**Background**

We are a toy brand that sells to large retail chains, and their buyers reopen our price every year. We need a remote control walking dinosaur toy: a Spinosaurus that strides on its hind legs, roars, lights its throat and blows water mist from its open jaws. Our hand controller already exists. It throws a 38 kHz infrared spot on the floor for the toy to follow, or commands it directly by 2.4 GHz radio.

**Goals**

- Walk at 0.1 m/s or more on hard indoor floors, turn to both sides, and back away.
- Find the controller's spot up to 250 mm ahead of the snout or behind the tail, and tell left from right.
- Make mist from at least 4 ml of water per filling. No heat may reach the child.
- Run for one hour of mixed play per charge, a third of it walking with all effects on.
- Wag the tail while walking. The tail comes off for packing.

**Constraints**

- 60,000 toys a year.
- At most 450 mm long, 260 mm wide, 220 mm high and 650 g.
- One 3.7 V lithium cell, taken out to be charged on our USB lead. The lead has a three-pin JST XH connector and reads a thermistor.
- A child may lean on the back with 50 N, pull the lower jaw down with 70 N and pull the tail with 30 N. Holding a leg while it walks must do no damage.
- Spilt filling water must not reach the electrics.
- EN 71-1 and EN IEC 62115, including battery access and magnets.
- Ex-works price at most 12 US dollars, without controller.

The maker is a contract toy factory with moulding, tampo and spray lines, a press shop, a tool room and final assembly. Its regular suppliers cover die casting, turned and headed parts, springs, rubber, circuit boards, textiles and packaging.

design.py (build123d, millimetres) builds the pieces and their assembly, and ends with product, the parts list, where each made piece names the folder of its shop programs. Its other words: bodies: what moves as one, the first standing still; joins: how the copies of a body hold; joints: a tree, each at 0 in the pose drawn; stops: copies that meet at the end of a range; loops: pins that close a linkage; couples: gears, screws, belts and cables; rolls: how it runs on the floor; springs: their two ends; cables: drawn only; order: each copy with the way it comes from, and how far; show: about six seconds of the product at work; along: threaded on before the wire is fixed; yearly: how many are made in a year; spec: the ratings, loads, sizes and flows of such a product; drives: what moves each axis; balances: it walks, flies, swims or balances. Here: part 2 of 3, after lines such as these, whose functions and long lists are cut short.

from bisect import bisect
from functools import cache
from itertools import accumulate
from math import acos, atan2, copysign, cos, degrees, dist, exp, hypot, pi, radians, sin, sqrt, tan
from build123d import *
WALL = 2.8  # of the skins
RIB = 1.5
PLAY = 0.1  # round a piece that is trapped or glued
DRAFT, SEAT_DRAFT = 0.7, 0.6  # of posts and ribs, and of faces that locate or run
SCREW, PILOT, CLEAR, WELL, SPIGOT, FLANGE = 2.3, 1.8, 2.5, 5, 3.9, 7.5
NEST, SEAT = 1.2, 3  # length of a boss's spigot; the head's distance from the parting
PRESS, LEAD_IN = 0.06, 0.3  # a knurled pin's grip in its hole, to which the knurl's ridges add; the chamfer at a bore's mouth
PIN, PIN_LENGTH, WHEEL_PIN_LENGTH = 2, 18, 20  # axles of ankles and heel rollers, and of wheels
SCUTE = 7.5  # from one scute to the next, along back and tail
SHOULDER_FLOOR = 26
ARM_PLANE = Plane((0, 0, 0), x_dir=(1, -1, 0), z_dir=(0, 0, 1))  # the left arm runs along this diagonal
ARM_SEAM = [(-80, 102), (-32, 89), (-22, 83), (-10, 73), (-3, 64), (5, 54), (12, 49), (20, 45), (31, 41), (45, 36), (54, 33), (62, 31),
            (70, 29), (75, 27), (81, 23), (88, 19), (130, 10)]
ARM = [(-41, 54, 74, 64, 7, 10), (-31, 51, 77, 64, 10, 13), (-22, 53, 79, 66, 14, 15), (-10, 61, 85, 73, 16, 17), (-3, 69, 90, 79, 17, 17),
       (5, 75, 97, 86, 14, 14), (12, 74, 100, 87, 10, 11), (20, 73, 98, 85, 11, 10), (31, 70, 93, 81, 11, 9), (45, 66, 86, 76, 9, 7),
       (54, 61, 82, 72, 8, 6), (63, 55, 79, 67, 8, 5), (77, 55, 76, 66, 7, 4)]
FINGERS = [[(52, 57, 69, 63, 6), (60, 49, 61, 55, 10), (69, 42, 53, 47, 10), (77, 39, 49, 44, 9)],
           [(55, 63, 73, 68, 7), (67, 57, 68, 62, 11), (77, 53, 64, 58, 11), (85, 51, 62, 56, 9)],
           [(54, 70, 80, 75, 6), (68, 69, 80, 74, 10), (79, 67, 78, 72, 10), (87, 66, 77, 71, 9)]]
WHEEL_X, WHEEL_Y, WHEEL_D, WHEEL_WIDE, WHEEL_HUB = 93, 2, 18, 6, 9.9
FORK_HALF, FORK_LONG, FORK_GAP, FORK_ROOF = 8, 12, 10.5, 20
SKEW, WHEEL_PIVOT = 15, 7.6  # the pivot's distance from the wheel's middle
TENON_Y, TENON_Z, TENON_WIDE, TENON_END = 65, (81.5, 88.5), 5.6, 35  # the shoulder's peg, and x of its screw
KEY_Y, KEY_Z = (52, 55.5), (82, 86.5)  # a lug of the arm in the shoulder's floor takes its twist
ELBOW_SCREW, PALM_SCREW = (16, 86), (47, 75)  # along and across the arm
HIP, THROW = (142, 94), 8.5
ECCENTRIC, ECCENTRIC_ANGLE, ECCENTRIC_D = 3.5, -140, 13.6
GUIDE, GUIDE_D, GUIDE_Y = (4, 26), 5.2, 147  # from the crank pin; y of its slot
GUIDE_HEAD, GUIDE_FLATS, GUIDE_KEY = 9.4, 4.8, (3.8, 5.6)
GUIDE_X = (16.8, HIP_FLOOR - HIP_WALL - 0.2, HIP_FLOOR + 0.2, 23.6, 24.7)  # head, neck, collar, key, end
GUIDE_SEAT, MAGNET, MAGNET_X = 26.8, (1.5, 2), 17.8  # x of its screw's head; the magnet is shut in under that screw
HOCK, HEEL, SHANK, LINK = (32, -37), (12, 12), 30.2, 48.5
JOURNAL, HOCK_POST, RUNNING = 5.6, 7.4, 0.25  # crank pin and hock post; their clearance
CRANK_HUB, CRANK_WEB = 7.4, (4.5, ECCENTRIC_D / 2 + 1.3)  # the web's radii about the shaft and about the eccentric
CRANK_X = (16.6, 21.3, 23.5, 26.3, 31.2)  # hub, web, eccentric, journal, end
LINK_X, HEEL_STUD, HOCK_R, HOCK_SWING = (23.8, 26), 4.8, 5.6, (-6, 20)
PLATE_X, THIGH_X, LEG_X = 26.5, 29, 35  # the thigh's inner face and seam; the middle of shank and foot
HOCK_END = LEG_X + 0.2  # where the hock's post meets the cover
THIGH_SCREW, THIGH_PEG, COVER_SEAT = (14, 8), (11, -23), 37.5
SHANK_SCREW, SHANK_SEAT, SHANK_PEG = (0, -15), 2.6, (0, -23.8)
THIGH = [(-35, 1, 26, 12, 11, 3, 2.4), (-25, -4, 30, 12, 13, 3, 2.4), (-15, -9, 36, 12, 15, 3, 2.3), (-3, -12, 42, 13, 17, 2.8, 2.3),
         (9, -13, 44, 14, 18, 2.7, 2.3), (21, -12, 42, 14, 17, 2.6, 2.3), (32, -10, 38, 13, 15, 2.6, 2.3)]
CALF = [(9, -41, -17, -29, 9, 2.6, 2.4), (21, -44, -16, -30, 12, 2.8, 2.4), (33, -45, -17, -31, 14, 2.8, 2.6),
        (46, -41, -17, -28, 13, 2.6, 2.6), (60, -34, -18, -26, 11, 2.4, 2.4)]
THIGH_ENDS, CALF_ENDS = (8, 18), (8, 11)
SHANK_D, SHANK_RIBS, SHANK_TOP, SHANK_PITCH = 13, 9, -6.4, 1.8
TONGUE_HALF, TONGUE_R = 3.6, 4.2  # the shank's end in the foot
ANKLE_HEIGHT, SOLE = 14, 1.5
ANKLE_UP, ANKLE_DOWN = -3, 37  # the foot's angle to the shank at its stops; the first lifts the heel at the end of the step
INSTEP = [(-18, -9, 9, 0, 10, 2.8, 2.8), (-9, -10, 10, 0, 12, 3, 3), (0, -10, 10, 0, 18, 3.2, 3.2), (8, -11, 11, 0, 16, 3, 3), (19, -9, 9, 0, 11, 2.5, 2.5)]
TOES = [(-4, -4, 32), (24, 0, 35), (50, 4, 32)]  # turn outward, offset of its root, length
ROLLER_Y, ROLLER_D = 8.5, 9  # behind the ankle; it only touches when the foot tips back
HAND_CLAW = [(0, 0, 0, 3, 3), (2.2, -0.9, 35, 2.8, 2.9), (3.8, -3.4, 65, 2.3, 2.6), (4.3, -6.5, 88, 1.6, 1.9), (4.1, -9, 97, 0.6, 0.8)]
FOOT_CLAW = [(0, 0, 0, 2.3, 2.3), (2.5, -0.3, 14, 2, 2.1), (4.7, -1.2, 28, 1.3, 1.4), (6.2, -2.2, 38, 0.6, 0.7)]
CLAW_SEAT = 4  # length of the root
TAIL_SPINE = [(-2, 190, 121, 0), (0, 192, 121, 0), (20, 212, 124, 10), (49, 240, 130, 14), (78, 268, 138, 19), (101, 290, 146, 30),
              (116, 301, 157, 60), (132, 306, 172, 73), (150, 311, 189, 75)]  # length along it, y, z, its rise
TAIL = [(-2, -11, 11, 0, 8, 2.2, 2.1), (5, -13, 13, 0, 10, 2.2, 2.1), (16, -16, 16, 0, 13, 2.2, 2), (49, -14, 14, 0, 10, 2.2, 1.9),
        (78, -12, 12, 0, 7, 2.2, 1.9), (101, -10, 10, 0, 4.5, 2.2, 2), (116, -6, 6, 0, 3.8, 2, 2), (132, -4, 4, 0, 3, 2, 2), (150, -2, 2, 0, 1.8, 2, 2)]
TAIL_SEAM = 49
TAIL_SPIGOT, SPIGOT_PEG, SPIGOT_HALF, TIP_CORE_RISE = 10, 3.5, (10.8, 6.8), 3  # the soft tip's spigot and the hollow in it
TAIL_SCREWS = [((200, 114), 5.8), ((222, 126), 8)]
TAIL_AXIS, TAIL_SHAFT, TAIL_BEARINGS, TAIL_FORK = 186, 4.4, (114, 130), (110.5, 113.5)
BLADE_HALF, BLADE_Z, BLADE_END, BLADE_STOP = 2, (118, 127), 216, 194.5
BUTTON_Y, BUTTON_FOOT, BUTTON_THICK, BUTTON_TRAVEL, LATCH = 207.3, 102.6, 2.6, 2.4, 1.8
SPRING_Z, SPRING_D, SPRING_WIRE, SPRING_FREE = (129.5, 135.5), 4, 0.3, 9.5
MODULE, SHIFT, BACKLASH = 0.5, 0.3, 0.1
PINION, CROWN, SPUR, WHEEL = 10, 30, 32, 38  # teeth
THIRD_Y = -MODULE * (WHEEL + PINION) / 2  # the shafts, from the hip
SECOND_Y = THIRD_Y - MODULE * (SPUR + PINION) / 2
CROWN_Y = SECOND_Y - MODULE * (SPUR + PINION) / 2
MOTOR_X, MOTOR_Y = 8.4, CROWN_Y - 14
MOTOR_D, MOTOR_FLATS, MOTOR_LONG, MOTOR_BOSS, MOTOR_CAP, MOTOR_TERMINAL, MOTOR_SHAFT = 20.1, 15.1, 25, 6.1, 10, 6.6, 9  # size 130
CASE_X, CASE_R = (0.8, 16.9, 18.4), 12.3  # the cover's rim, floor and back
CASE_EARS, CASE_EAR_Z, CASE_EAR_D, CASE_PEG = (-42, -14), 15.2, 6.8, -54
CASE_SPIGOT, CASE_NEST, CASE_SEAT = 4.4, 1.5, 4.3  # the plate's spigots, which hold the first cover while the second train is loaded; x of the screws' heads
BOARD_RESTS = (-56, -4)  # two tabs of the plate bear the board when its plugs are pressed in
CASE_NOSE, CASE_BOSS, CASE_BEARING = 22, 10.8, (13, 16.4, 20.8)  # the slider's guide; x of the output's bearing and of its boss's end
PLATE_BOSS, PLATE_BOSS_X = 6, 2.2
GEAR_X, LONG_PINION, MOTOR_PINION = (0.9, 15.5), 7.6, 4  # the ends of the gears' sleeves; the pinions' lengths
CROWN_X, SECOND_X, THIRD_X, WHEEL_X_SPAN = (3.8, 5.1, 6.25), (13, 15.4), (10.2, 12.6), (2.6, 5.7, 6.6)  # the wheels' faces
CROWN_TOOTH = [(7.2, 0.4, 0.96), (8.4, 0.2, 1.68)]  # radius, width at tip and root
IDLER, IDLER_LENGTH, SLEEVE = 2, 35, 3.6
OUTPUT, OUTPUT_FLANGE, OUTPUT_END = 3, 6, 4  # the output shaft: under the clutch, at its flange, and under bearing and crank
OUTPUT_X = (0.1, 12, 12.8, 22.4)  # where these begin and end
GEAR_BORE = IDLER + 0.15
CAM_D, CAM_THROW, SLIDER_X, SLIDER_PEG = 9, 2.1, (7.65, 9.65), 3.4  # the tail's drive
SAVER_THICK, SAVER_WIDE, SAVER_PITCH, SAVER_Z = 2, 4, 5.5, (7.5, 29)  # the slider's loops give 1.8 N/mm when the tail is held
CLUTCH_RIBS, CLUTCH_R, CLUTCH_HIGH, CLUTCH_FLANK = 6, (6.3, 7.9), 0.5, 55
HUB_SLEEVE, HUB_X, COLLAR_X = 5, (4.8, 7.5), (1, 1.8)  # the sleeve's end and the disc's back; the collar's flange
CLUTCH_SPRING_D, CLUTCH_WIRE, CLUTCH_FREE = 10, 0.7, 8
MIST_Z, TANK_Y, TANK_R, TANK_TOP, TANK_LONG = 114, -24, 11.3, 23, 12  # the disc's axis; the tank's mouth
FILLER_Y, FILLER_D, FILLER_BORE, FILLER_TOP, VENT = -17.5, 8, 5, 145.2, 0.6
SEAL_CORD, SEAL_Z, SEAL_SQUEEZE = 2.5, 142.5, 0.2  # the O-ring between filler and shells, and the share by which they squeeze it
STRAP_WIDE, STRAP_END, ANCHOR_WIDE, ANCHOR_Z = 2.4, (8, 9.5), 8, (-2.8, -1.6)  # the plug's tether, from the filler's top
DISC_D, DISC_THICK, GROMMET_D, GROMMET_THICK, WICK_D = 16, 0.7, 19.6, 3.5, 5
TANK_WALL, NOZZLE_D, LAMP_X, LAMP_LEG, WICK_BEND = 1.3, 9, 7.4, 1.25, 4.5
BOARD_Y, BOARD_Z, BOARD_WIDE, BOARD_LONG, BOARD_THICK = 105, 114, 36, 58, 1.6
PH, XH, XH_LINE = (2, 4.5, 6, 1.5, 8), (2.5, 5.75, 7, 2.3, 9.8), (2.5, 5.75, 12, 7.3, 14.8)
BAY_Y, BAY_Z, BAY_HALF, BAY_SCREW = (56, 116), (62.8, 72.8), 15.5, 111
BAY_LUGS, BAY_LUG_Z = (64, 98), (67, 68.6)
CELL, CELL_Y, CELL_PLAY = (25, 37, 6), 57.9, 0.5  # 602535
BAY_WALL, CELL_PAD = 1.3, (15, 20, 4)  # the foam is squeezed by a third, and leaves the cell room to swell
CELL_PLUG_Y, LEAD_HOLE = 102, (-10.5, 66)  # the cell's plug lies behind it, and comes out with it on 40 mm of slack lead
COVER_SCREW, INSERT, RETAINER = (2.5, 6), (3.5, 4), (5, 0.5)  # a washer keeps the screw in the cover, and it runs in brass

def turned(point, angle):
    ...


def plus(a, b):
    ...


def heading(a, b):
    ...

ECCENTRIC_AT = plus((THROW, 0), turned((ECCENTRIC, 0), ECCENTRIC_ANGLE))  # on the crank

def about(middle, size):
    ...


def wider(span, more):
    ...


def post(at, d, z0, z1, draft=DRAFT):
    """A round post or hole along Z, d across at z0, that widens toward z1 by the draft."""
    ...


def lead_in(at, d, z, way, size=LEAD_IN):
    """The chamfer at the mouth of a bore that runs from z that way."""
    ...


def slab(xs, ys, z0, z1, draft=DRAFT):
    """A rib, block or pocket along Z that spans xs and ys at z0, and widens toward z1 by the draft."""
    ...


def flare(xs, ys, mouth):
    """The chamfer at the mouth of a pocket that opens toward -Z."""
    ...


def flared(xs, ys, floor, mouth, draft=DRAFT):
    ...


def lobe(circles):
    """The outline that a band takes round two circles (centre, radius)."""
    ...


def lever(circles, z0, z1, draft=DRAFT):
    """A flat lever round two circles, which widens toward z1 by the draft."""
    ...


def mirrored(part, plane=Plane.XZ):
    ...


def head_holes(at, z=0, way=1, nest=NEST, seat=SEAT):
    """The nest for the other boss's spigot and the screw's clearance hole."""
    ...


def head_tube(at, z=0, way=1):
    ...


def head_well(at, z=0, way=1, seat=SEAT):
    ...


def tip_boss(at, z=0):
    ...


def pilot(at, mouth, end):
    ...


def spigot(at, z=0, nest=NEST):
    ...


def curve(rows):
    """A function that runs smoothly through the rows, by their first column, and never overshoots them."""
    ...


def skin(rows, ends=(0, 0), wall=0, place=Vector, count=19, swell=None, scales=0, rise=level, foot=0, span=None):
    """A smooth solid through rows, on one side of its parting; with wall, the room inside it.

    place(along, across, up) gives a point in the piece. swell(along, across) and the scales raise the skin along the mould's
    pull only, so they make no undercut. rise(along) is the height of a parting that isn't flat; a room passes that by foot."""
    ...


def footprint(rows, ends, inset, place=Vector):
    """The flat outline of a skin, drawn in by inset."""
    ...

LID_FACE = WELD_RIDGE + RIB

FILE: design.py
def make_filler_plug():
    """Its strap ends in an anchor that the shells trap."""
    with BuildPart() as plug:
        with BuildSketch(Plane.XZ):
            r = FILLER_BORE / 2
            Polygon((0, 0), (r - 1.1, 0), (r - 1, -4), (r - 0.1, -4), (r + 0.35, -3), (r + 0.4, 0), (FILLER_D / 2, 0), (FILLER_D / 2, 1), (0, 1), align=None)
        revolve(axis=Axis.Z)
        add([slab(about(0, STRAP_WIDE), (r, STRAP_END[1]), 0, 1, 0), slab(about(0, STRAP_WIDE), STRAP_END, ANCHOR_Z[1], 0, 0), slab(about(0, ANCHOR_WIDE), STRAP_END, *ANCHOR_Z, 0)])
        add(slab(about(0, 5), (-2.5, -1.3), 2.2, 0.5, 3))  # to pull it by
        add(post((0, 0), VENT, 0, 1, 0), mode=Mode.SUBTRACT)  # lets air follow the water, and is too fine for it to run out
    return plug.part


def make_filler_seal():
    with BuildPart() as seal:
        Torus((FILLER_D + SEAL_CORD) / 2, SEAL_CORD / 2)
    return seal.part


def make_mist_disc():
    with BuildPart() as disc:
        Cylinder(DISC_D / 2, DISC_THICK)
        with Locations((0, 0, DISC_THICK / 2)):
            Cylinder(3.8, 1.2, mode=Mode.SUBTRACT)  # the piezo ring's bore, down to the perforated foil
    return disc.part


def make_disc_grommet():
    with BuildPart() as grommet:
        Cylinder(GROMMET_D / 2, GROMMET_THICK + 0.5)
        Cylinder(DISC_D / 2 - 2.5, 9, mode=Mode.SUBTRACT)
        Cylinder(DISC_D / 2, DISC_THICK, mode=Mode.SUBTRACT)
    return grommet.part


def make_wick():
    """It bends down to the tank's floor."""
    face, back = LID_FACE + (GROMMET_THICK - DISC_THICK) / 2, -3 - WICK_BEND
    with BuildPart() as wick:
        with BuildLine(Plane.YZ):
            FilletPolyline((0, face), (0, back), (TANK_WALL + 0.5 - TANK_R, back), radius=WICK_BEND)
        with BuildSketch(Plane.XY.offset(face)):
            Circle(WICK_D / 2)
        sweep()
    return wick.part


# ================================================================ Claws: X runs forward from the digit's tip, Y up
def claw(rows):
    with BuildPart() as horn:
        for forward, up, lean, deep, wide in rows:
            with BuildSketch(Plane((forward, up, 0), x_dir=(0, 0, 1), z_dir=(*turned((1, 0), -lean), 0))):
                Ellipse(wide, deep)
        loft()
        extrude(horn.faces().filter_by(GeomType.PLANE).sort_by(SortBy.AREA)[-1], CLAW_SEAT, dir=(-1, 0, 0))
    return horn.part


@cache
def make_hand_claw():
    return claw(HAND_CLAW)


@cache
def make_foot_claw():
    return claw(FOOT_CLAW)


def claw_notch(seat, rows):
    """The arched notch under a digit's tip in which a claw is glued; seat has X forward and Z up."""
    r = rows[0][4] + PLAY / 2
    with BuildPart() as notch:
        with BuildSketch(Plane.YZ.offset(-CLAW_SEAT - 1)):
            with BuildLine():
                ThreePointArc((-r, 0), (0, r), (r, 0))
                Polyline((r, 0), (r + 0.1, -4), (-r - 0.1, -4), (-r, 0))
            make_face()
        extrude(amount=CLAW_SEAT + 4, dir=(1, 0, 0))
        split(bisect_by=Plane((-CLAW_SEAT - PLAY / 2, 0, r), z_dir=(1, 0, -0.02)))
    return seat * notch.part.solid()


# ================================================================ Forelimbs: the left one, where it stands
seam = curve(ARM_SEAM)
ARM_SCREWS = [ELBOW_SCREW, PALM_SCREW]


def on_arm(along, across, z):
    return ARM_PLANE.from_local_coords((along, across, z))


def under_arm(along, across, depth):
    return on_arm(along, across, -depth)


def finger_seats():
    seats = []
    for *_, before, tip in FINGERS:
        along, turn = tip[0] - 2, heading((before[0], before[3]), (tip[0], tip[3]))
        seats.append(ARM_PLANE.location * Pos(along, tip[3] - 2 * tan(radians(turn)), seam(along) + 2.6) * Rot(0, 0, turn))
    return seats


def arm_skin(upper, wall=0):
    rows = [(*r[:4], r[4 if upper else 5]) for r in ARM]
    # Folds at the elbow, ridges across the forearm, and the groove that sets off the shoulder's collar.
    wrinkles = lambda along, across: (0.45 * sin(along * 1.1) * exp(-((along - 14) / 14) ** 2) + 0.25 * sin(along * 1.5) * exp(-((along - 42) / 12) ** 2)
                                      - 0.7 * exp(-((on_arm(along, across, 0).X - TENON_END - 5) / 1.5) ** 2))
    return skin(rows, (4, 9), wall, on_arm if upper else under_arm, 19 if wall else 34, None if wall else wrinkles, not wall,
                seam if upper else lambda along: -seam(along), 3 * bool(wall))


def finger_skin(rows, wall=0):
    knuckles = lambda along, across: 0.4 * sin(along * 1.5)
    return skin(rows, (4, 5), wall, on_arm, 16, None if wall else knuckles, rise=lambda along: seam(along) + 0.3, foot=2 * bool(wall),
                span=(0, rows[-1][0] - (CLAW_SEAT + 0.5) * bool(wall)))


def arm_screws():
    """Place, and height of the face where the two bosses meet."""
    return [(tuple(on_arm(*at, 0))[:2], seam(at[0])) for at in ARM_SCREWS]


def against_body(upper, x=SHOULDER_FLOOR + 0.2):
    """What is cut off a shell where it meets the shoulder's floor."""
    return slab((-20, x - 0.25), (0, 120), *((60, 130) if upper else (110, 40)))


def arm_key():
    return slab((SHOULDER_FLOOR - WALL, SHOULDER_FLOOR + 3), KEY_Y, KEY_Z[0], KEY_Z[1], -DRAFT)


@cache
def arm_outer(upper, slot=1):
    with BuildPart() as outer:
        add(arm_skin(upper))
        add([post(at, 6 if upper else 8.4, z, z + (3 if upper else -3), 0) for at, z in arm_screws()])
        if upper:
            for rows in FINGERS:
                add(finger_skin(rows))
            add(head_well((TENON_END, TENON_Y), TENON_Z[1], seat=RIB), mode=Mode.SUBTRACT)
        else:
            add(fork(slot))
            add([head_well(at, z, -1, 2) for at, z in arm_screws()], mode=Mode.SUBTRACT)
        add(against_body(upper), mode=Mode.SUBTRACT)
        if upper:
            add(arm_key())
    return outer.part


def axle_way(slot, beyond=0.1):
    """The axle's hole through a fork: round in one cheek, it fans out to a slot in the other, which is the outer one if slot is 1."""
    travel = (WHEEL_PIVOT + FORK_HALF) * tan(radians(SKEW))
    with BuildPart() as way:
        for x, run in ((-FORK_HALF, 0), (FORK_HALF, travel), (FORK_HALF + beyond, travel)):
            with BuildSketch(Plane.YZ.offset(WHEEL_X + slot * x)), Locations((WHEEL_Y - run / 2, WHEEL_D / 2)):
                SlotCenterToCenter(run + 0.05, PIN + RUNNING)
        loft(ruled=True)
    return way.part


def fork(slot):
    with BuildPart() as gap:
        add(slab(about(WHEEL_X, FORK_GAP), (-12, 12), FORK_ROOF, 0))
        fillet(gap.edges().group_by(Axis.Z)[-1].filter_by(Axis.Y), 2.5)
    with BuildPart() as block:
        add(slab(about(WHEEL_X, 2 * FORK_HALF - 0.3), about(0, FORK_LONG), WHEEL_D / 2 - 5, 35))
        fillet(block.edges().group_by(Axis.Z)[0].filter_by(Axis.X), 4)
        split(bisect_by=Plane(on_arm(ARM_SEAM[11][0], 0, ARM_SEAM[11][1] - 1.1), z_dir=on_arm(0.28, 0, 1)), keep=Keep.BOTTOM)  # it ends within the palm
        add([gap.part, axle_way(slot)], mode=Mode.SUBTRACT)
    return block.part


@cache
def arm_room(upper):
    across, reach = about(TENON_Y, TENON_WIDE + 0.2), (20, TENON_END + 4)
    with BuildPart() as room:
        add(arm_skin(upper, WALL))
        if upper:
            for rows in FINGERS:
                add(finger_skin(rows, WALL))
            add([slab((20, SHOULDER_FLOOR + 3), (40, KEY_Y[1]), KEY_Z[0], 110), *(tip_boss(at, z) for at, z in arm_screws())], mode=Mode.SUBTRACT)
            add([head_tube((TENON_END, TENON_Y), TENON_Z[1]), *(slab((20, TENON_END), about(y, RIB), TENON_Z[1] - 2.5, 110) for y in wider(across, RIB / 2))],
                mode=Mode.SUBTRACT)
            add([claw_notch(seat, HAND_CLAW) for seat in finger_seats()])
            add([post((TENON_END, TENON_Y), CLEAR, TENON_Z[1] - 1, TENON_Z[1] + RIB, 0), *(pilot(at, z - 1, z + 6.6) for at, z in arm_screws())])
        else:
            add([*(head_tube(at, z, -1) for at, z in arm_screws()), slab(reach, about(TENON_Y, 2), TENON_Z[0] - PLAY, 50)], mode=Mode.SUBTRACT)
            add([slab(about(WHEEL_X, 2 * FORK_HALF - 5), about(0, FORK_LONG - 5), FORK_ROOF + 2, 31),
                 *(post(at, CLEAR, z + 1, z - 2, 0) for at, z in arm_screws())])
        add(against_body(upper, SHOULDER_FLOOR - 1), mode=Mode.SUBTRACT)
    return room.part


@cache
def arm_shell(upper, slot=1):
    with BuildPart() as shell:
        add(arm_outer(upper, slot))
        add(arm_room(upper), mode=Mode.SUBTRACT)
    return shell.part


def make_left_arm():
    return arm_shell(True)


def make_left_underarm():
    return arm_shell(False)


def make_right_arm():
    return mirrored(arm_shell(True), Plane.YZ)


def make_right_underarm():
    return mirrored(arm_shell(False, -1), Plane.YZ)


def make_shoulder_peg():
    """Glued through the shoulder's floor from inside; X runs outward, Z up from the tenon's middle."""
    half, inside = (TENON_Z[1] - TENON_Z[0]) / 2, SHOULDER_FLOOR - WALL
    with BuildPart() as peg:
        for way in (-1, 1):
            add([slab((inside - 1, TENON_END + 2.9), about(0, TENON_WIDE), 0, way * half, -DRAFT),
                 slab((inside - 2, inside), about(0, TENON_WIDE + 5), 0, way * (half - 0.5), 0)])
        add(pilot((TENON_END, 0), half, -half), mode=Mode.SUBTRACT)
    return peg.part


def make_wheel():
    """Its tread is round; its hub is long, and leaves the rim room to skew in the fork."""
    r, h, hub, bore = WHEEL_D / 2, WHEEL_WIDE / 2, WHEEL_HUB / 2, (PIN - PRESS) / 2
    with BuildPart() as wheel:
        with BuildSketch(Plane.XZ):
            with BuildLine():
                side = [(r - h, h), (r - h - 0.3, 1), (bore + 1.4, 1), (bore + 1.1, hub - 0.3), (bore + LEAD_IN, hub), (bore, hub - LEAD_IN)]
                Polyline(*side, *((x, -z) for x, z in side[::-1]))
                ThreePointArc((r - h, -h), (r, 0), (r - h, h))
            make_face()
        revolve(axis=Axis.Z)
    return wheel.part


def make_heel_roller():
    r, h = ROLLER_D / 2, WHEEL_WIDE / 2
    with BuildPart() as roller:
        with BuildSketch(Plane.XZ):
            side = [(r, 0), (r - 0.1, h - 1), (r - 0.8, h - 0.3), (PIN / 2 + LEAD_IN, h), (PIN / 2 - PRESS / 2, h - LEAD_IN)]
            Polygon(*side, *((x, -z) for x, z in side[:0:-1]), align=None)
        revolve(axis=Axis.Z)
    return roller.part


def steel_pin(d, length):
    with BuildPart() as pin:
        Cylinder(d / 2, length, align=(Align.CENTER, Align.CENTER, Align.MIN))
        chamfer(pin.edges().filter_by(GeomType.CIRCLE), d / 10)
    return pin.part


def make_axle():
    return steel_pin(PIN, PIN_LENGTH)


def make_wheel_axle():
    return steel_pin(PIN, WHEEL_PIN_LENGTH)


# ================================================================ Hind legs, on their side, each about its own pivot
def leg_pose(crank):
    """Places of the pivots (y, z) and angles of the links at one crank angle."""
    pin = plus(HIP, turned((THROW, 0), crank))
    guide = GUIDE_Y, pin[1] + sqrt(hypot(*GUIDE) ** 2 - (pin[0] - GUIDE_Y) ** 2)
    thigh = heading(pin, guide) - heading((0, 0), GUIDE)
    hock, eccentric = plus(pin, turned(HOCK, thigh)), plus(pin, turned((ECCENTRIC, 0), crank + ECCENTRIC_ANGLE))
    far, lever = dist(hock, eccentric), hypot(*HEEL)
    shank = heading(hock, eccentric) - degrees(acos((far ** 2 + lever ** 2 - LINK ** 2) / (2 * far * lever))) - heading((0, 0), HEEL)
    heel = plus(hock, turned(HEEL, shank))
    return {"pin": pin, "guide": guide, "hock": hock, "eccentric": eccentric, "heel": heel, "ankle": plus(hock, turned((0, -SHANK), shank)),
            "crank": crank, "thigh": thigh, "shank": shank, "link": heading(eccentric, heel)}


def guide_travel():
    heights = [leg_pose(crank)["guide"][1] for crank in range(360)]
    return min(heights), max(heights)


@cache
def make_left_crank():
    """It is pressed on until the shaft's end meets the floor of its bore."""
    hub, web, sheave, journal, end = CRANK_X
    with BuildPart() as crank:
        add([lever([((0, 0), CRANK_WEB[0]), (ECCENTRIC_AT, CRANK_WEB[1])], web, sheave, 0), post((0, 0), CRANK_HUB, hub, web),
             post(ECCENTRIC_AT, ECCENTRIC_D, sheave, journal, 0), post((THROW, 0), JOURNAL - 0.1, end, journal, SEAT_DRAFT)])
        add([post((0, 0), OUTPUT_END - PRESS, hub, OUTPUT_X[3], 0), pilot((THROW, 0), end, web),
             post(plus(ECCENTRIC_AT, (0.5, -2.5)), 5, journal - 2, web, 1)], mode=Mode.SUBTRACT)
        chamfer(crank.edges().group_by(Axis.Z)[0], LEAD_IN)
    return crank.part


def make_right_crank():
    return mirrored(make_left_crank())


def make_link():
    with BuildPart() as link:
        with BuildSketch(Plane.XY.offset(LINK_X[0])):
            add(lobe([((0, 0), 3.5), ((LINK, 0), 2.5)]))
            Circle(ECCENTRIC_D / 2 + 2)
            with Locations((LINK, 0)):
                Circle(HEEL_STUD / 2 + 1.8)
                Circle((HEEL_STUD + RUNNING) / 2, mode=Mode.SUBTRACT)
            Circle((ECCENTRIC_D + RUNNING) / 2, mode=Mode.SUBTRACT)
        extrude(amount=LINK_X[1] - LINK_X[0])
        add([lead_in((0, 0), ECCENTRIC_D + RUNNING, LINK_X[0], 1), lead_in((LINK, 0), HEEL_STUD + RUNNING, LINK_X[1], -1)], mode=Mode.SUBTRACT)
    return link.part


def upward(along, across, x):
    return Vector(across, along, THIGH_X + x)


def rearward(along, across, x):
    return Vector(along, across, THIGH_X + x)


def round_hock(angles, r0, r1, z0, z1, draft=0):
    """A sector about the hock."""
    def outline(z, grow):
        a, b = wider(angles, degrees(grow / r0))
        on = lambda r, angle: (*plus(HOCK, turned((r, 0), angle)), z)
        inner, outer = r0 - grow, r1 + grow
        return Wire([Edge.make_three_point_arc(on(inner, a), on(inner, (a + b) / 2), on(inner, b)), Edge.make_line(on(inner, b), on(outer, b)),
                     Edge.make_three_point_arc(on(outer, b), on(outer, (a + b) / 2), on(outer, a)), Edge.make_line(on(outer, a), on(inner, a))])
    return Solid.make_loft([outline(z0, 0), outline(z1, abs(z1 - z0) * tan(radians(draft)))], ruled=True)


def heel_way(more, z0, z1, draft=0):
    """The room in which the shank's heel swings."""
    reach, way = hypot(*HEEL), heading((0, 0), HEEL)
    return round_hock(wider([way + a for a in HOCK_SWING], degrees(more / reach) + 1), reach - more, reach + more, z0, z1, draft)


def guide_bore(beyond=0):
    """The pilot for the guide pin's screw, and under it the magnet's seat."""
    along = Plane.YZ.location
    return [along * pilot((0, 0), GUIDE_X[4], MAGNET_X + MAGNET[1]), along * post((0, 0), MAGNET[0] - 0.05, MAGNET_X, GUIDE_X[4] + beyond, 0)]


def make_guide_pin():
    """X runs outward. Its flat head goes through the slot upright and is given a quarter turn; the key then keeps it across."""
    (head, neck, collar, key, end), r, rim, lean = GUIDE_X, GUIDE_D / 2, GUIDE_HEAD / 2, 0.05
    with BuildPart() as pin:
        with BuildSketch():
            Polygon((head, 0), (head + lean, rim), (neck - lean, rim), (neck, r), (collar, r), (collar + lean, rim), (key - lean, rim), (key, 0), align=None)
        revolve(axis=Axis.X)
        add([slab((head - 1, collar), about(0, 2 * rim), way * GUIDE_FLATS / 2, way * rim, 0) for way in (-1, 1)], mode=Mode.SUBTRACT)
        add(slab((key - 1, end), about(0, GUIDE_KEY[0]), *about(0, GUIDE_KEY[1]), 0))
        add(guide_bore(), mode=Mode.SUBTRACT)
    return pin.part


@cache
def make_left_thigh():
    """The plate that runs on the crank pin, with the guide pin's boss and the hock's post."""
    with BuildPart() as plate:
        for rows, ends, place in ((THIGH, THIGH_ENDS, upward), (CALF, CALF_ENDS, rearward)):
            extrude(footprint(rows, ends, 0.3, place), PLATE_X - THIGH_X)
        add([post(GUIDE, WELL + 2.4, GUIDE_X[3], PLATE_X), post((0, 0), JOURNAL + 3.6, THIGH_X, CRANK_X[4] - 0.2, 0),
             post(HOCK, HOCK_POST - 0.1, HOCK_END, THIGH_X, SEAT_DRAFT), post(THIGH_SCREW, 2 * SCREW + 0.6, COVER_SEAT - RIB, THIGH_X),
             post(THIGH_PEG, 3, THIGH_X + 6, THIGH_X, SEAT_DRAFT)])
        add([post((0, 0), JOURNAL + RUNNING, PLATE_X, CRANK_X[4], SEAT_DRAFT), lead_in((0, 0), JOURNAL + RUNNING, PLATE_X, 1),
             pilot(THIGH_SCREW, COVER_SEAT - RIB, THIGH_X - 0.5), heel_way(3.9, PLATE_X - 1, THIGH_X + 1),
             head_well(HOCK, HOCK_END, -1), post(HOCK, CLEAR, HOCK_END - SEAT, HOCK_END, 0),
             head_well(GUIDE, GUIDE_SEAT, seat=0), post(GUIDE, CLEAR, GUIDE_X[3], GUIDE_SEAT, 0),
             slab(about(GUIDE[0], GUIDE_KEY[0] + PLAY), about(GUIDE[1], GUIDE_HEAD), GUIDE_X[4] + PLAY, GUIDE_X[3], 0)], mode=Mode.SUBTRACT)
    return plate.part


def make_right_thigh():
    return mirrored(make_left_thigh())


@cache
def cover_outer():
    muscle = lambda up, back: 1.1 * exp(-((back - 6 - up * 0.15) / 8) ** 2 - ((up + 1) / 22) ** 2) - 0.7 * exp(-((back - 22 - up * 0.3) / 3) ** 2)
    with BuildPart() as outer:
        add(skin(THIGH, THIGH_ENDS, place=upward, count=49, swell=muscle, scales=1))
        add(skin(CALF, CALF_ENDS, place=rearward, count=34, scales=1))
        add(head_well(THIGH_SCREW, COVER_SEAT, seat=0), mode=Mode.SUBTRACT)
    return outer.part


@cache
def cover_room():
    swing, near = [a - 90 for a in HOCK_SWING], -SHANK_TOP - 0.5
    fan_out = [plus(HOCK, turned((reach, way * (SHANK_D / 2 + 0.4)), angle)) for way, angle, reach in
               ((-1, swing[0], near), (-1, swing[0], 16), (1, swing[1], 16), (1, swing[1], near))]
    with BuildPart() as room:
        add(skin(THIGH, THIGH_ENDS, WALL, upward))
        add(skin(CALF, CALF_ENDS, WALL, rearward))
        add([head_tube(THIGH_SCREW, COVER_SEAT - RIB), post(THIGH_PEG, 6, THIGH_X + 2, 60)], mode=Mode.SUBTRACT)
        add([post(THIGH_SCREW, CLEAR, COVER_SEAT - 3, COVER_SEAT, 0), post(THIGH_PEG, 3.15, THIGH_X + 7, THIGH_X + 1, SEAT_DRAFT),
             heel_way(5, LEG_X + 0.3, THIGH_X - 1, 1), post(HOCK, 2 * hypot(near, SHANK_D / 2 + 0.6), LEG_X + 0.3, THIGH_X - 1)])
        with BuildSketch(Plane.XY.offset(THIGH_X - 1)):  # the shank's way out
            Polygon(*fan_out, align=None)
        extrude(amount=LEG_X + SHANK_D / 2 + 1.5 - THIGH_X, dir=(0, 0, 1), taper=0.7)
        add(post(HOCK, HOCK_POST + 2, HOCK_END, 60), mode=Mode.SUBTRACT)  # it keeps the shank on its post
        add(pilot(HOCK, HOCK_END - 1, HOCK_END + 5.8))
    return room.part


@cache
def make_left_thigh_cover():
    with BuildPart() as cover:
        add(cover_outer())
        add(cover_room(), mode=Mode.SUBTRACT)
    return cover.part


def make_right_thigh_cover():
    return mirrored(make_left_thigh_cover())


def shank_half(way):
    """One side of the ribbed shank, with the tongue that turns in the foot."""
    r, ankle = SHANK_D / 2, (0, -SHANK)
    bottom = SHANK_TOP - SHANK_RIBS * SHANK_PITCH
    ribs = [(r - drop, SHANK_TOP - (k + t) * SHANK_PITCH) for k in range(SHANK_RIBS) for drop, t in ((0.8, 0), (0, 0.3), (0, 0.7))]
    with BuildPart() as half:
        with BuildSketch(Plane.XY.offset(LEG_X)):
            Polygon((0, SHANK_TOP), *ribs, (r - 0.8, bottom), (0, bottom + 0.001), align=None)
        revolve(axis=Axis((0, 0, LEG_X), (0, -way, 0)), revolution_arc=180)
        add(lever([((0, bottom), TONGUE_R - 0.1), (ankle, TONGUE_R - 0.05)], LEG_X + way * TONGUE_HALF, LEG_X))
        add(post(ankle, PIN - PRESS / 2, LEG_X - 5, LEG_X + 5, 0), mode=Mode.SUBTRACT)
    return half.part


@cache
def make_left_shank():
    inner = THIGH_X + 0.2
    with BuildPart() as shank:
        add(shank_half(-1))
        split(bisect_by=Plane.XY.offset(inner))
        add([lever([((0, 0), HOCK_R), (HEEL, 4)], inner, LEG_X), lever([((0, 0), HOCK_R - 0.3), ((0, SHANK_TOP - 0.5), 3.5)], inner + 1.2, LEG_X),
             post(HEEL, 6.8, LINK_X[1] + 0.2, inner), post(HEEL, HEEL_STUD - 0.05, LINK_X[0] - 0.2, inner, SEAT_DRAFT)])
        add([post((0, 0), HOCK_POST + RUNNING, inner, LEG_X, SEAT_DRAFT), pilot(HEEL, LINK_X[0] - 0.2, LINK_X[0] + 6.4),
             post([c * 0.56 for c in HEEL], 5.6, inner + 2, LEG_X), post(HEEL, 4, inner + 2.6, LEG_X), post((0, -9.4), 4.4, inner + 2.4, LEG_X),
             head_well(SHANK_SCREW, LEG_X, -1, SHANK_SEAT), *head_holes(SHANK_SCREW, LEG_X, -1, seat=SHANK_SEAT),
             slab(about(0, 5.6), about(SHANK_SCREW[1] - 5, 2.2), LEG_X - 3, LEG_X, 3), post(SHANK_PEG, 2.1, LEG_X - 2.5, LEG_X, 0)], mode=Mode.SUBTRACT)
    return shank.part


def make_right_shank():
    return mirrored(make_left_shank())


def make_shank_cover():
    with BuildPart() as cover:
        add(shank_half(1))
        add([post(SHANK_PEG, 2, LEG_X - 2, LEG_X, 0), spigot(SHANK_SCREW, LEG_X)])
        add(pilot(SHANK_SCREW, LEG_X - NEST, LEG_X + 4.2), mode=Mode.SUBTRACT)
        add([slab(wider((x, x), 0.9), about(SHANK_SCREW[1] + 1.5, 10), LEG_X + 2.4, LEG_X, 3) for x in (-3.1, 3.1)], mode=Mode.SUBTRACT)
    return cover.part


# ---------------------------------------------------------------- Feet: the left one, upright, about its ankle
FOOT_RIM = SOLE - ANKLE_HEIGHT
ROLLER_AT = (ROLLER_Y, ROLLER_D / 2 + 0.3 - ANKLE_HEIGHT)


def toe_frame(turn, offset):
    """X runs along the toe, on the foot's rim."""
    return Pos(offset, 0, FOOT_RIM) * Rot(0, 0, turn - 90)


def toe_rows(long):
    return [(0, -4.5, 4.5, 0, 11), (long - 18, -4.5, 4.5, 0, 10), (long - 12, -5, 5, 0, 8.5), (long - 7, -5.5, 5.5, 0, 9.5), (long, -5, 5, 0, 8.5)]


def toe_seats():
    return [toe_frame(turn, offset) * Pos(long - 1.5, 0, 2.8) for turn, offset, long in TOES]


def forward(along, across, up):
    return Vector(across, -along, FOOT_RIM + up)


@cache
def foot_outer():
    scutes = lambda along, across: 0.4 * sin(along * 1.5)
    with BuildSketch(Plane.YZ) as slot:  # its two faces stop the ankle
        Circle(TONGUE_R + 0.3)
        Polygon(*(turned(p, -ANKLE_DOWN) for p in ((TONGUE_R, -2), (TONGUE_R, 14))), *(turned(p, -ANKLE_UP) for p in ((-TONGUE_R, 14), (-TONGUE_R, -2))), align=None)
    with BuildPart() as outer:
        add(skin(INSTEP, (6, 6), place=forward, count=28, scales=1))
        for turn, offset, long in TOES:
            add(toe_frame(turn, offset) * skin(toe_rows(long), (3, 5), count=16, swell=scutes))
        add(Solid.extrude(Pos(-8, 0, 0) * slot.sketch.face(), (16, 0, 0)) & slab(about(0, 2 * TONGUE_HALF + 0.3), (-20, 20), -6, 14), mode=Mode.SUBTRACT)
        add([Solid.make_cylinder((PIN + RUNNING) / 2, 30, Plane((-15, y, z), z_dir=(1, 0, 0))) for y, z in ((0, 0), ROLLER_AT)], mode=Mode.SUBTRACT)
    return outer.part


@cache
def foot_room():
    with BuildPart() as room:
        add(skin(INSTEP, (6, 6), WALL, forward))
        for turn, offset, long in TOES:
            add(toe_frame(turn, offset) * skin(toe_rows(long), (0, 5), WALL, count=13, span=(0, long - CLAW_SEAT - 3)))
        add([claw_notch(seat, FOOT_CLAW) for seat in toe_seats()])
        add([slab((-15, 15), (-7.5, 10), -3.6, 14), *(slab(about(x, 8), about(ROLLER_Y, 5.4), FOOT_RIM - 1, 0) for x in (-7.4, 7.4))], mode=Mode.SUBTRACT)
    return room.part


@cache
def make_left_foot():
    with BuildPart() as foot:
        add(foot_outer())
        add(foot_room(), mode=Mode.SUBTRACT)
    return foot.part


def make_right_foot():
    return mirrored(make_left_foot(), Plane.YZ)


def sole_outline():
    ends = [[tuple((toe_frame(turn, offset) * Pos(along, across)).position)[:2] for along, across in
             ((18, -3.6), (long - 4, -4.2), (long - 2, -2), (long - 2, 2), (long - 4, 4.2), (18, 3.6))] for turn, offset, long in TOES]
    return [(-9.4, 2), (-10.2, -8), *ends[0], *ends[1], *ends[2], (9.4, 2)]


def make_sole():
    with BuildPart() as sole:
        with BuildSketch():
            Polygon(*sole_outline(), align=None)
        extrude(amount=SOLE, dir=(0, 0, 1))
    return sole.part


# ================================================================ Tail, on its side
tail_spine, tail_size = curve(TAIL_SPINE), curve(TAIL)
TAIL_ROOT = BLADE_STOP + 0.2 - TAIL_SPINE[1][1]  # length along the spine at which the tail begins
BUTTON_Z = (BLADE_Z[0] - BUTTON_TRAVEL - 2.6, SPRING_Z[0])  # its frame


def on_tail(along, across, x):
    y, z, rise = tail_spine(along)
    return Vector(*plus((y, z), turned((0, across), rise)), x)


def tail_frame(along):
    """X runs along the spine."""
    y, z, rise = tail_spine(along)
    return Pos(y, z) * Rot(0, 0, rise)


def scute(along):
    """From 0 to 1 and back with each scute; they fade out at the root and toward the tip."""
    return sin(pi * along / SCUTE) ** 2 * exp(-((along - 62) / 52) ** 12)


def tail_rings(along, across):
    return 0.7 * scute(along) - 0.35 + (0.5 + 0.7 * scute(along)) * exp(-((across - 0.72 * tail_size(along)[1]) / 2) ** 2)


SERRATED_TAIL = [(s, tail_size(s)[0], tail_size(s)[1] + 0.7 * scute(s), *tail_size(s)[2:]) for s in range(TAIL[0][0], TAIL[-1][0] + 1)]
TIP = tail_frame(TAIL_SEAM) * Rot(0, 0, TIP_CORE_RISE)  # the soft tip's own frame: X runs along its hollow
TAIL_PEG = tuple((TIP * Pos(-SPIGOT_PEG, 0)).position)[:2]


@cache
def tail_outer(left):
    with BuildPart() as outer:
        add(skin(SERRATED_TAIL, place=on_tail, count=34, swell=tail_rings, scales=1, span=(TAIL_ROOT + 0.1, TAIL_SEAM - 0.1)))
        add([(spigot if left else head_well)(at) for at, _ in TAIL_SCREWS], mode=Mode.ADD if left else Mode.SUBTRACT)
    return outer.part

@cache
def tail_room(left):
    slot, (low, high) = about(BUTTON_Y, BUTTON_THICK + 0.3), wider(BLADE_Z, 0.15)
    run, screws = (BLADE_STOP - 2, BLADE_END), [at for at, _ in TAIL_SCREWS]
    with BuildPart() as room:
        add(skin(TAIL, wall=WALL, place=on_tail, span=(TAIL_ROOT - 1, TAIL_SEAM + 1)))
        add([slab(run, (low - RIB, low), -1, 20, SEAT_DRAFT), slab(run, (high, high + RIB), -1, 20, SEAT_DRAFT), slab(wider(slot, RIB), (100, 145), -1, 20, SEAT_DRAFT),
             *(slab(about(y, RIB), (low - 1, high + 1), -1, 20) for y in (BLADE_STOP + 2, BLADE_END - 1.5)),
             *((tip_boss if left else head_tube)(at, -1) for at in screws), post(TAIL_PEG, 2.8, 1, 20, SEAT_DRAFT)], mode=Mode.SUBTRACT)
        add([slab(wider(run, 1), (low, high), BLADE_HALF + 0.15, -1, 0), slab(slot, (BUTTON_Z[0] - 0.05, BUTTON_Z[1] + BUTTON_TRAVEL), 4.7, -1, SEAT_DRAFT),
             slab(wider(slot, -0.1), (low + 0.5, high - 0.5), 9, 4), slab(slot, (100, BUTTON_Z[0]), 2.65, -1, 0),
             Solid.make_cylinder(SPRING_D / 2 + 0.2, SPRING_Z[1] - SPRING_Z[0], Plane((BUTTON_Y, SPRING_Z[0], 0), z_dir=(0, 1, 0)))])
        add([pilot(at, -NEST, deep) for at, deep in TAIL_SCREWS] if left else [hole for at in screws for hole in head_holes(at)])
    return room.part


@cache
def tail_shell(left):
    with BuildPart() as shell:
        add(tail_outer(left))
        add(tail_room(left), mode=Mode.SUBTRACT)
    return shell.part


def make_left_tail():
    return tail_shell(True)


def make_right_tail():
    return mirrored(tail_shell(False))


def tail_plug(rows):
    """A tapering oval through rows (length from the seam, half height, half width)."""
    with BuildPart() as plug:
        for along, high, wide in rows:
            with BuildSketch(Plane((along, 0, 0), x_dir=(0, 1, 0), z_dir=(1, 0, 0))):
                Ellipse(high, wide)
        loft(ruled=True)
    return plug.part.solid()


def tip_core():
    return tail_plug([(-TAIL_SPIGOT - 20, SPIGOT_HALF[0] - 1, SPIGOT_HALF[1] - 1), (10, 8.3, 4.5), (60, 3.4, 0.9)])


@cache
def tip_outer():
    half = skin(SERRATED_TAIL, (0, 3), place=lambda *at: Plane(TIP).to_local_coords(on_tail(*at)), count=22, swell=tail_rings, scales=1, span=(TAIL_SEAM + 0.1, 999))
    with BuildPart() as outer:
        add(half)
        mirror(about=Plane.XY)
        add(tail_plug([(-TAIL_SPIGOT, *SPIGOT_HALF), (2, *SPIGOT_HALF)]))
        add(post((-SPIGOT_PEG, 0), 3.1, -9, 9, 0), mode=Mode.SUBTRACT)
    return outer.part


@cache
def make_tail_tip():
    with BuildPart() as tip:
        add(tip_outer())
        add(tip_core(), mode=Mode.SUBTRACT)
    return tip.part


def make_tail_socket():
    """It swings in the rump; the fork at its foot takes the slider's peg, and its notched blade carries the tail."""
    (low, high), notch = BLADE_Z, about(BUTTON_Y, BUTTON_THICK + 0.3)
    collar = TAIL_BEARINGS[0] + 2.45, TAIL_BEARINGS[1] - 0.25
    with BuildPart() as socket:
        add(Solid.make_cylinder(TAIL_SHAFT / 2, TAIL_BEARINGS[1] + 2.5 - TAIL_FORK[0], Plane((TAIL_AXIS, TAIL_FORK[0], 0), z_dir=(0, 1, 0))))
        with BuildSketch():
            Polygon((TAIL_AXIS - 3.2, collar[0]), (BLADE_STOP, collar[0]), (BLADE_STOP, low), (BLADE_END - 1, low), (BLADE_END, low + 1),
                    (BLADE_END, high - LATCH - 1), (BLADE_END - 4.5, high), (notch[1], high), (notch[1], high - LATCH - PLAY), (notch[0], high - LATCH - PLAY),
                    (notch[0], high), (BLADE_STOP, high), (BLADE_STOP, collar[1]), (TAIL_AXIS - 3.2, collar[1]), align=None)
        extrude(amount=BLADE_HALF, both=True)
        add(slab(about(TAIL_AXIS, SLIDER_PEG + 4), TAIL_FORK, 11, 0, SEAT_DRAFT))
        add(slab(about(TAIL_AXIS, SLIDER_PEG + RUNNING - 0.05), wider(TAIL_FORK, 1), 3.6, 12, SEAT_DRAFT), mode=Mode.SUBTRACT)
    return socket.part


def make_tail_button():
    """X runs across the tail, Y up. The bar over its window latches the blade."""
    low, high = BUTTON_Z
    with BuildPart() as button:
        with BuildSketch():
            Polygon((-4.5, low), (-2.5, low), (-2.5, BUTTON_FOOT + 1.5), (-3.5, BUTTON_FOOT + 1.5), (-3, BUTTON_FOOT), (3, BUTTON_FOOT), (3.5, BUTTON_FOOT + 1.5),
                    (2.5, BUTTON_FOOT + 1.5), (2.5, low), (4.5, low), (4.5, high), (-4.5, high), align=None)
            with Locations((0, BLADE_Z[1] - LATCH)):
                Rectangle(2 * BLADE_HALF + 0.4, BLADE_Z[1] - BLADE_Z[0] + 1, align=(Align.CENTER, Align.MAX), mode=Mode.SUBTRACT)
        extrude(amount=BUTTON_THICK / 2, both=True)
        add(Solid.make_cylinder(1.2, 2.5, Plane((0, high, 0), z_dir=(0, 1, 0))))  # the spring's peg
    return button.part


def coil(d, wire, long):
    with BuildPart() as spring:
        with BuildSketch():
            Circle(d / 2)
            Circle(d / 2 - wire, mode=Mode.SUBTRACT)
        extrude(amount=long)
    return spring.part


def make_button_spring():
    return coil(SPRING_D, SPRING_WIRE, SPRING_Z[1] - SPRING_Z[0])


# ================================================================ Gearbox, on its side, about the hip
CASE_FRONT = MOTOR_Y - MOTOR_LONG - 0.3 - RIB
EARS = [(y, way * CASE_EAR_Z) for y in CASE_EARS for way in (1, -1)]
IDLERS = [(y, 0) for y in (THIRD_Y, SECOND_Y, CROWN_Y)]


def teeth(count):
    """The outline of an involute gear; pinions are shifted outward, and wheels as far inward."""
    shift, pressure, r = SHIFT if count == PINION else -SHIFT, radians(20), MODULE * count / 2
    base, tip, root = r * cos(pressure), r + MODULE * min(1 + shift, 1.15), r - MODULE * (1.25 - shift)
    involute = lambda angle: tan(angle) - angle
    half = lambda at: degrees((pi / 2 + 2 * shift * tan(pressure)) / count - BACKLASH / 4 / r + involute(pressure) - involute(acos(min(base / at, 1))))
    foot, edges = max(base, root), []
    for k in range(count):
        on = lambda at, side, k=k: turned((at, 0), (k + 0.5 * (count == PINION)) * 360 / count + side * half(at))
        edges += [Edge.make_three_point_arc(on(foot, side), on((foot + tip) / 2, side), on(tip, side)) for side in (-1, 1)]
        edges += [Edge.make_line(on(tip, -1), on(tip, 1)), Edge.make_line(on(root, 1), on(root, -1, k + 1))]
        edges += [Edge.make_line(on(root, side), on(foot, side)) for side in (-1, 1) if foot > root + 0.01]
    face = Face(Wire(edges))
    return face if face.normal_at().Z > 0 else -face


def toothed(count, span):
    return Solid.extrude(Pos(0, 0, span[0]) * teeth(count), (0, 0, span[1] - span[0]))


def idler_gear(wheel, pinion, mouth):
    """A wheel and its pinion on one sleeve, which runs on a fixed shaft."""
    with BuildPart() as gear:
        add([*wheel, toothed(PINION, pinion)])
        middle = wheel[0].center().Z
        add([post((0, 0), SLEEVE - 0.1, end, middle, 1) for end in GEAR_X])
        add([post((0, 0), GEAR_BORE, *GEAR_X, 0), post((0, 0), GEAR_BORE, mouth + copysign(1.4, sum(GEAR_X) / 2 - mouth), mouth, 4)], mode=Mode.SUBTRACT)
    return gear.part


def make_motor_pinion():
    """It is pressed on flush with the shaft's end."""
    with BuildPart() as pinion:
        add(toothed(PINION, (0, MOTOR_PINION)))
        add([post((0, 0), IDLER - PRESS, 0, MOTOR_PINION, 0), lead_in((0, 0), IDLER - PRESS, 0, 1)], mode=Mode.SUBTRACT)
    return pinion.part


@cache
def make_crown_gear():
    back, face, tip = CROWN_X
    with BuildPart() as tooth:
        for r, at_tip, at_root in CROWN_TOOTH:
            with BuildSketch(Plane.YZ.offset(r)):
                Polygon((-at_root / 2, face), (at_root / 2, face), (at_tip / 2, tip), (-at_tip / 2, tip), align=None)
        loft()
    ring = [Rot(0, 0, (k + 0.5) * 360 / CROWN) * tooth.part.solid() for k in range(CROWN)]
    return idler_gear([post((0, 0), 2 * CROWN_TOOTH[1][0] + 0.2, back, face, 0), post((0, 0), 6.3, GEAR_X[1] - LONG_PINION, face), *ring],
                      (GEAR_X[1] - LONG_PINION, GEAR_X[1]), GEAR_X[0])


@cache
def make_second_gear():
    return idler_gear([toothed(SPUR, SECOND_X)], (THIRD_X[0] - 0.3, SECOND_X[0]), GEAR_X[1])


@cache
def make_third_gear():
    return idler_gear([toothed(SPUR, THIRD_X)], (THIRD_X[0] - LONG_PINION, THIRD_X[0]), GEAR_X[1])


def clutch_ribs(span, high):
    """Ramped ribs that hang from the wheel's face."""
    face, foot = WHEEL_X_SPAN[2], 0.8
    tip = foot - high / tan(radians(CLUTCH_FLANK))
    with BuildPart() as rib:
        with BuildSketch(Plane.YZ.offset(span[0])):
            Polygon((-foot, face), (-tip, face - high), (tip, face - high), (foot, face), align=None)
        extrude(amount=span[1] - span[0])
    return [Rot(0, 0, k * 360 / CLUTCH_RIBS) * rib.part.solid() for k in range(CLUTCH_RIBS)]


@cache
def make_output_wheel():
    """It is loose on the hub's sleeve, and hollow for the clutch's spring."""
    back, web, face = WHEEL_X_SPAN
    with BuildPart() as wheel:
        add(toothed(WHEEL, (back, face)))
        add([post((0, 0), CLUTCH_SPRING_D + 0.8, web, back), post((0, 0), HUB_SLEEVE + 0.2, web, face, 0),
             *clutch_ribs(wider(CLUTCH_R, 0.2), CLUTCH_HIGH + PLAY)], mode=Mode.SUBTRACT)
    return wheel.part


def make_clutch_hub():
    """A ribbed disc for the wheel, pressed up to the shaft's flange; on its back is the cam that swings the tail."""
    (end, back), face, cam, top = HUB_X, WHEEL_X_SPAN[2], SLIDER_X[1] + 0.15, OUTPUT_X[1]
    with BuildPart() as hub:
        add([post((0, 0), HUB_SLEEVE, end, face, 0), post((0, 0), 2 * CLUTCH_R[1] + 0.2, face, back, 0), *clutch_ribs(CLUTCH_R, CLUTCH_HIGH),
             post((0, CAM_THROW), CAM_D - 0.1, cam, back, SEAT_DRAFT), post((0, 0), 4.6, top, cam)])
        add([post((0, 0), OUTPUT - PRESS, end, top, 0), post((0, CAM_THROW + 2), 2.4, back, cam), lead_in((0, 0), OUTPUT - PRESS, top, -1)], mode=Mode.SUBTRACT)
    return hub.part


def make_clutch_collar():
    """Pressed up to the hub's sleeve, it sets the spring's length."""
    (back, seat), end = COLLAR_X, HUB_X[0]
    with BuildPart() as collar:
        add([post((0, 0), CLUTCH_SPRING_D + 0.4, back, seat, 0), post((0, 0), CLUTCH_SPRING_D - 2 * CLUTCH_WIRE - 0.4, end, seat)])
        add([post((0, 0), PLATE_BOSS + 0.3, PLATE_BOSS_X + 0.2, back), post((0, 0), OUTPUT - PRESS, back, end, 0), lead_in((0, 0), OUTPUT - PRESS, end, -1)],
            mode=Mode.SUBTRACT)
    return collar.part


def make_clutch_spring():
    return coil(CLUTCH_SPRING_D, CLUTCH_WIRE, WHEEL_X_SPAN[1] - COLLAR_X[1])


def output_profile():
    (start, flange, step, end), edge = OUTPUT_X, 0.3
    return [(0, start), (OUTPUT / 2 - edge, start), (OUTPUT / 2, start + edge), (OUTPUT / 2, flange), (OUTPUT_FLANGE / 2, flange), (OUTPUT_FLANGE / 2, step),
            (OUTPUT_END / 2, step), (OUTPUT_END / 2, end - edge), (OUTPUT_END / 2 - edge, end), (0, end)]


def make_output_shaft():
    """The two shafts meet end to end in the plate, and back each other when both cranks are pressed on together."""
    with BuildPart() as shaft:
        with BuildSketch(Plane.XZ):
            Polygon(*output_profile(), align=None)
        revolve(axis=Axis.Z)
    return shaft.part


def make_tail_slider():
    """A yoke round the cam, and an arm that rises to the tail's fork through two springy loops."""
    (low, high), middle = SLIDER_X, sum(SLIDER_X) / 2
    back, top, first = TAIL_AXIS - HIP[0], TAIL_FORK[0] - HIP[1] - 0.6, CASE_NOSE + CAM_THROW + 2.4
    legs, last = [first + k * SAVER_PITCH for k in range(3)], top - SAVER_THICK / 2
    with BuildPart() as slider:
        with BuildSketch(Plane.XY.offset(low)):
            RectangleRounded(CAM_D + 3.4, CAM_D + 2 * CAM_THROW + 3.4, 4)
            Rectangle(first, 4, align=(Align.MIN, Align.CENTER))
            RectangleRounded(CAM_D + RUNNING, CAM_D + 2 * CAM_THROW + 0.5, 3.5, mode=Mode.SUBTRACT)
        extrude(amount=high - low)
        with BuildSketch(Plane.XY.offset(middle)):
            with BuildLine():
                FilletPolyline((first, 0), (first, SAVER_Z[1]), (legs[1], SAVER_Z[1]), (legs[1], SAVER_Z[0]), (legs[2], SAVER_Z[0]), (legs[2], last),
                               (back + 2.2, last), radius=SAVER_PITCH / 2 - 0.25)
            trace(line_width=SAVER_THICK)
            Polygon((first - 1.6, -2), (first, -2), (first + 1.6, 1), (first + SAVER_THICK / 2, top), (first - SAVER_THICK / 2, top), align=None)
        extrude(amount=SAVER_WIDE / 2, both=True)
        add(Solid.make_cylinder(SLIDER_PEG / 2, TAIL_FORK[1] - TAIL_FORK[0] + 0.4, Plane((back, top, middle), z_dir=(0, 1, 0))))
    return slider.part


def case_outline(inset=0):
    with BuildSketch() as outline:
        with BuildLine():
            r, front = CASE_R - inset, CASE_FRONT + inset
            Polyline((0, r), (front, r), (front, -r), (0, -r))
            ThreePointArc((0, -r), (r, 0), (0, r))
        make_face()
    return outline.sketch


def motor_cradle():
    """Ribs on one face of the plate: a saddle under the can, and a stop at each end."""
    rim, middle = CASE_X[0], MOTOR_Y - 8
    with BuildPart() as cradle:
        add(slab(about(middle, RIB), about(0, MOTOR_D + 0.5), 4.6, rim, 0.1))
        add([Solid.make_cylinder(MOTOR_D / 2 + 0.05, 4, Plane((middle - 2, 0, MOTOR_X), z_dir=(1, 0, 0))), slab(about(middle, 4), about(0, 14.4), 0, 9, 0)], mode=Mode.SUBTRACT)
        add([slab((MOTOR_Y + 0.15, MOTOR_Y + 1.35), about(0, MOTOR_BOSS - 0.4), MOTOR_X - MOTOR_BOSS / 2 - 0.05, rim, SEAT_DRAFT),
             slab((CASE_FRONT + 0.1, CASE_FRONT + RIB), about(0, MOTOR_CAP), MOTOR_X - MOTOR_CAP / 2 - 0.1, rim, SEAT_DRAFT)])
    return cradle.part


def make_gearbox_plate():
    """It parts the two trains, and carries the motors, the middles of the idler shafts and the inner ends of the output shafts."""
    half, spigot_end = CASE_X[0], CASE_X[0] + CASE_NEST
    with BuildPart() as plate:
        with BuildSketch():
            add(case_outline())
            with Locations(*EARS):
                Circle(CASE_EAR_D / 2)
            with Locations((CASE_NOSE / 2, 0)):
                Rectangle(CASE_NOSE, 7.4)
            with Locations(*((y, 0) for y in BOARD_RESTS)):
                Rectangle(5, BOARD_Z - HIP[1] - PLAY, align=(Align.CENTER, Align.MIN))
        extrude(amount=half, both=True)
        add([motor_cradle(), mirrored(motor_cradle(), Plane.XY), slab((CASE_R - 1.2, CASE_NOSE), about(0, RIB), SLIDER_X[0] - 0.15, half)])
        for way in (-1, 1):
            add([post((0, 0), PLATE_BOSS - 0.05, way * PLATE_BOSS_X, way * half), *(post(at, CASE_SPIGOT, way * spigot_end, way * half, SEAT_DRAFT) for at in EARS)])
            add([post(at, CLEAR, -half, way * 3) for at in EARS], mode=Mode.SUBTRACT)
        add([post((0, 0), OUTPUT + 0.15, -3, 3, 0), *(post(at, IDLER + 0.05, -1, 1, 0) for at in IDLERS),
             *(lead_in(at, IDLER + 0.05, half, -1) for at in IDLERS)], mode=Mode.SUBTRACT)
    return plate.part


def case_windows():
    """The opening for the motor's terminals, and the slider's channel."""
    return [slab(about(CASE_FRONT, 4), about(0, 2 * MOTOR_TERMINAL + 3), MOTOR_X + MOTOR_CAP / 2 + 0.3, CASE_X[0]),
            slab((CASE_R - 3, CASE_NOSE + 1), about(0, 4 + RUNNING), SLIDER_X[1] + 0.15, CASE_X[0], SEAT_DRAFT)]


@cache
def make_gearbox_cover():
    """Two alike close the gearbox: the upper ears take a screw's head, the lower ears the tips from the other side."""
    rim, floor, back = CASE_X
    lean, boss = (back - rim) * tan(radians(0.8)), CASE_BEARING
    with BuildPart() as cover:
        loft([Pos(0, 0, rim) * case_outline(), Pos(0, 0, back) * case_outline(lean)])
        add([slab((CASE_R - 2, CASE_NOSE), about(0, 7.2), SLIDER_X[1] + 1.7, rim), post((CASE_PEG, 0), 4, back + 2.4, back, 0),
             *(post(at, CASE_EAR_D, CASE_SEAT if at[1] > 0 else rim + 8, rim) for at in EARS)])
        loft([Pos(0, 0, rim) * case_outline(RIB), Pos(0, 0, floor) * case_outline(RIB + lean)], mode=Mode.SUBTRACT)
        add([slab((MOTOR_Y + 0.2, MOTOR_Y + 1.3), about(0, 2 * CASE_R - 2), rim + 1, floor + 0.5, SEAT_DRAFT), slab(about(MOTOR_Y - 16, 1.2), about(0, 2 * CASE_R - 2), rim + 4, floor + 0.5),
             post((0, 0), CASE_BOSS, boss[2], back), post((0, 0), CASE_BOSS - 0.6, boss[0], back), *(post(at, 4.4, GEAR_X[1] + 0.2, floor + 0.5, 0) for at in IDLERS)])
        add([slab((MOTOR_Y - 20, MOTOR_Y - 10), about(0, MOTOR_D + 0.1), MOTOR_X + MOTOR_FLATS / 2 + 0.05, rim, SEAT_DRAFT),
             *flared(about(MOTOR_Y, 4), about(0, MOTOR_BOSS + 0.1), MOTOR_X + MOTOR_BOSS / 2 + 0.05, rim + 1, SEAT_DRAFT),
             flare((MOTOR_Y - 20, MOTOR_Y - 10), about(0, MOTOR_D), rim + 4),
             *case_windows(), post((0, 0), OUTPUT_END + 0.15, boss[0], boss[1], 0), post((0, 0), CRANK_HUB + RUNNING, boss[1], boss[2]),
             *(post(at, IDLER + 0.05, GEAR_X[1], IDLER_LENGTH / 2 + PLAY, 0) for at in IDLERS),
             lead_in((0, 0), OUTPUT_END + 0.15, boss[0], 1), *(lead_in(at, IDLER + 0.05, GEAR_X[1] + 0.2, 1) for at in IDLERS),
             *(post(at, CLEAR, rim, CASE_SEAT, 0) if at[1] > 0 else pilot(at, rim, rim + 8) for at in EARS),
             *(hole for at in EARS for hole in (post(at, CASE_SPIGOT - PRESS, rim, rim + CASE_NEST + PLAY, 0), lead_in(at, CASE_SPIGOT - PRESS, rim, 1)))], mode=Mode.SUBTRACT)
    return cover.part


def make_idler_shaft():
    return steel_pin(IDLER, IDLER_LENGTH)


# ================================================================ Cell bay, sensor hoods and board
def make_cell_bay():
    """Behind the cell, ribs make a bed for its plug."""
    (low, high), lugs = BAY_Z, BAY_LUG_Z[0]
    across, stop, roof = about(0, 2 * BAY_HALF), CELL_Y + CELL[1] + CELL_PLAY, high - BAY_WALL
    with BuildPart() as bay:
        add([slab(across, BAY_Y, lugs, end, -DRAFT) for end in BAY_Z])
        add([slab(wider(across, 2), about(y, 5.8), *BAY_LUG_Z, 0) for y in BAY_LUGS])
        add(slab(wider(across, -BAY_WALL - 0.1), wider(BAY_Y, -BAY_WALL - 0.1), roof, low), mode=Mode.SUBTRACT)
        add([lever([((0, BAY_SCREW), INSERT[0]), ((0, BAY_Y[1] - 3.3), 2.9)], low, roof), slab(about(-2, 12), (stop, stop + 1.2), low + 2, roof, SEAT_DRAFT),
             slab(about(0, 1.2), (stop + 0.5, BAY_SCREW - 2), low + XH_LINE[1] + 0.2, roof, 0),
             *(slab(about(way * (XH_LINE[4] / 2 + 0.8), 1.2), about(CELL_PLUG_Y, 6), low + XH_LINE[1] - 1.6, roof, SEAT_DRAFT) for way in (-1, 1))])
        add([post((0, BAY_SCREW), RETAINER[0] + 0.3, low, low + RETAINER[1], 0), post((0, BAY_SCREW), INSERT[0] - PRESS, low, roof - 0.5, 0),
             slab(about(LEAD_HOLE[0], 4.8), about(LEAD_HOLE[1], 8), roof, high, 0)], mode=Mode.SUBTRACT)
    return bay.part
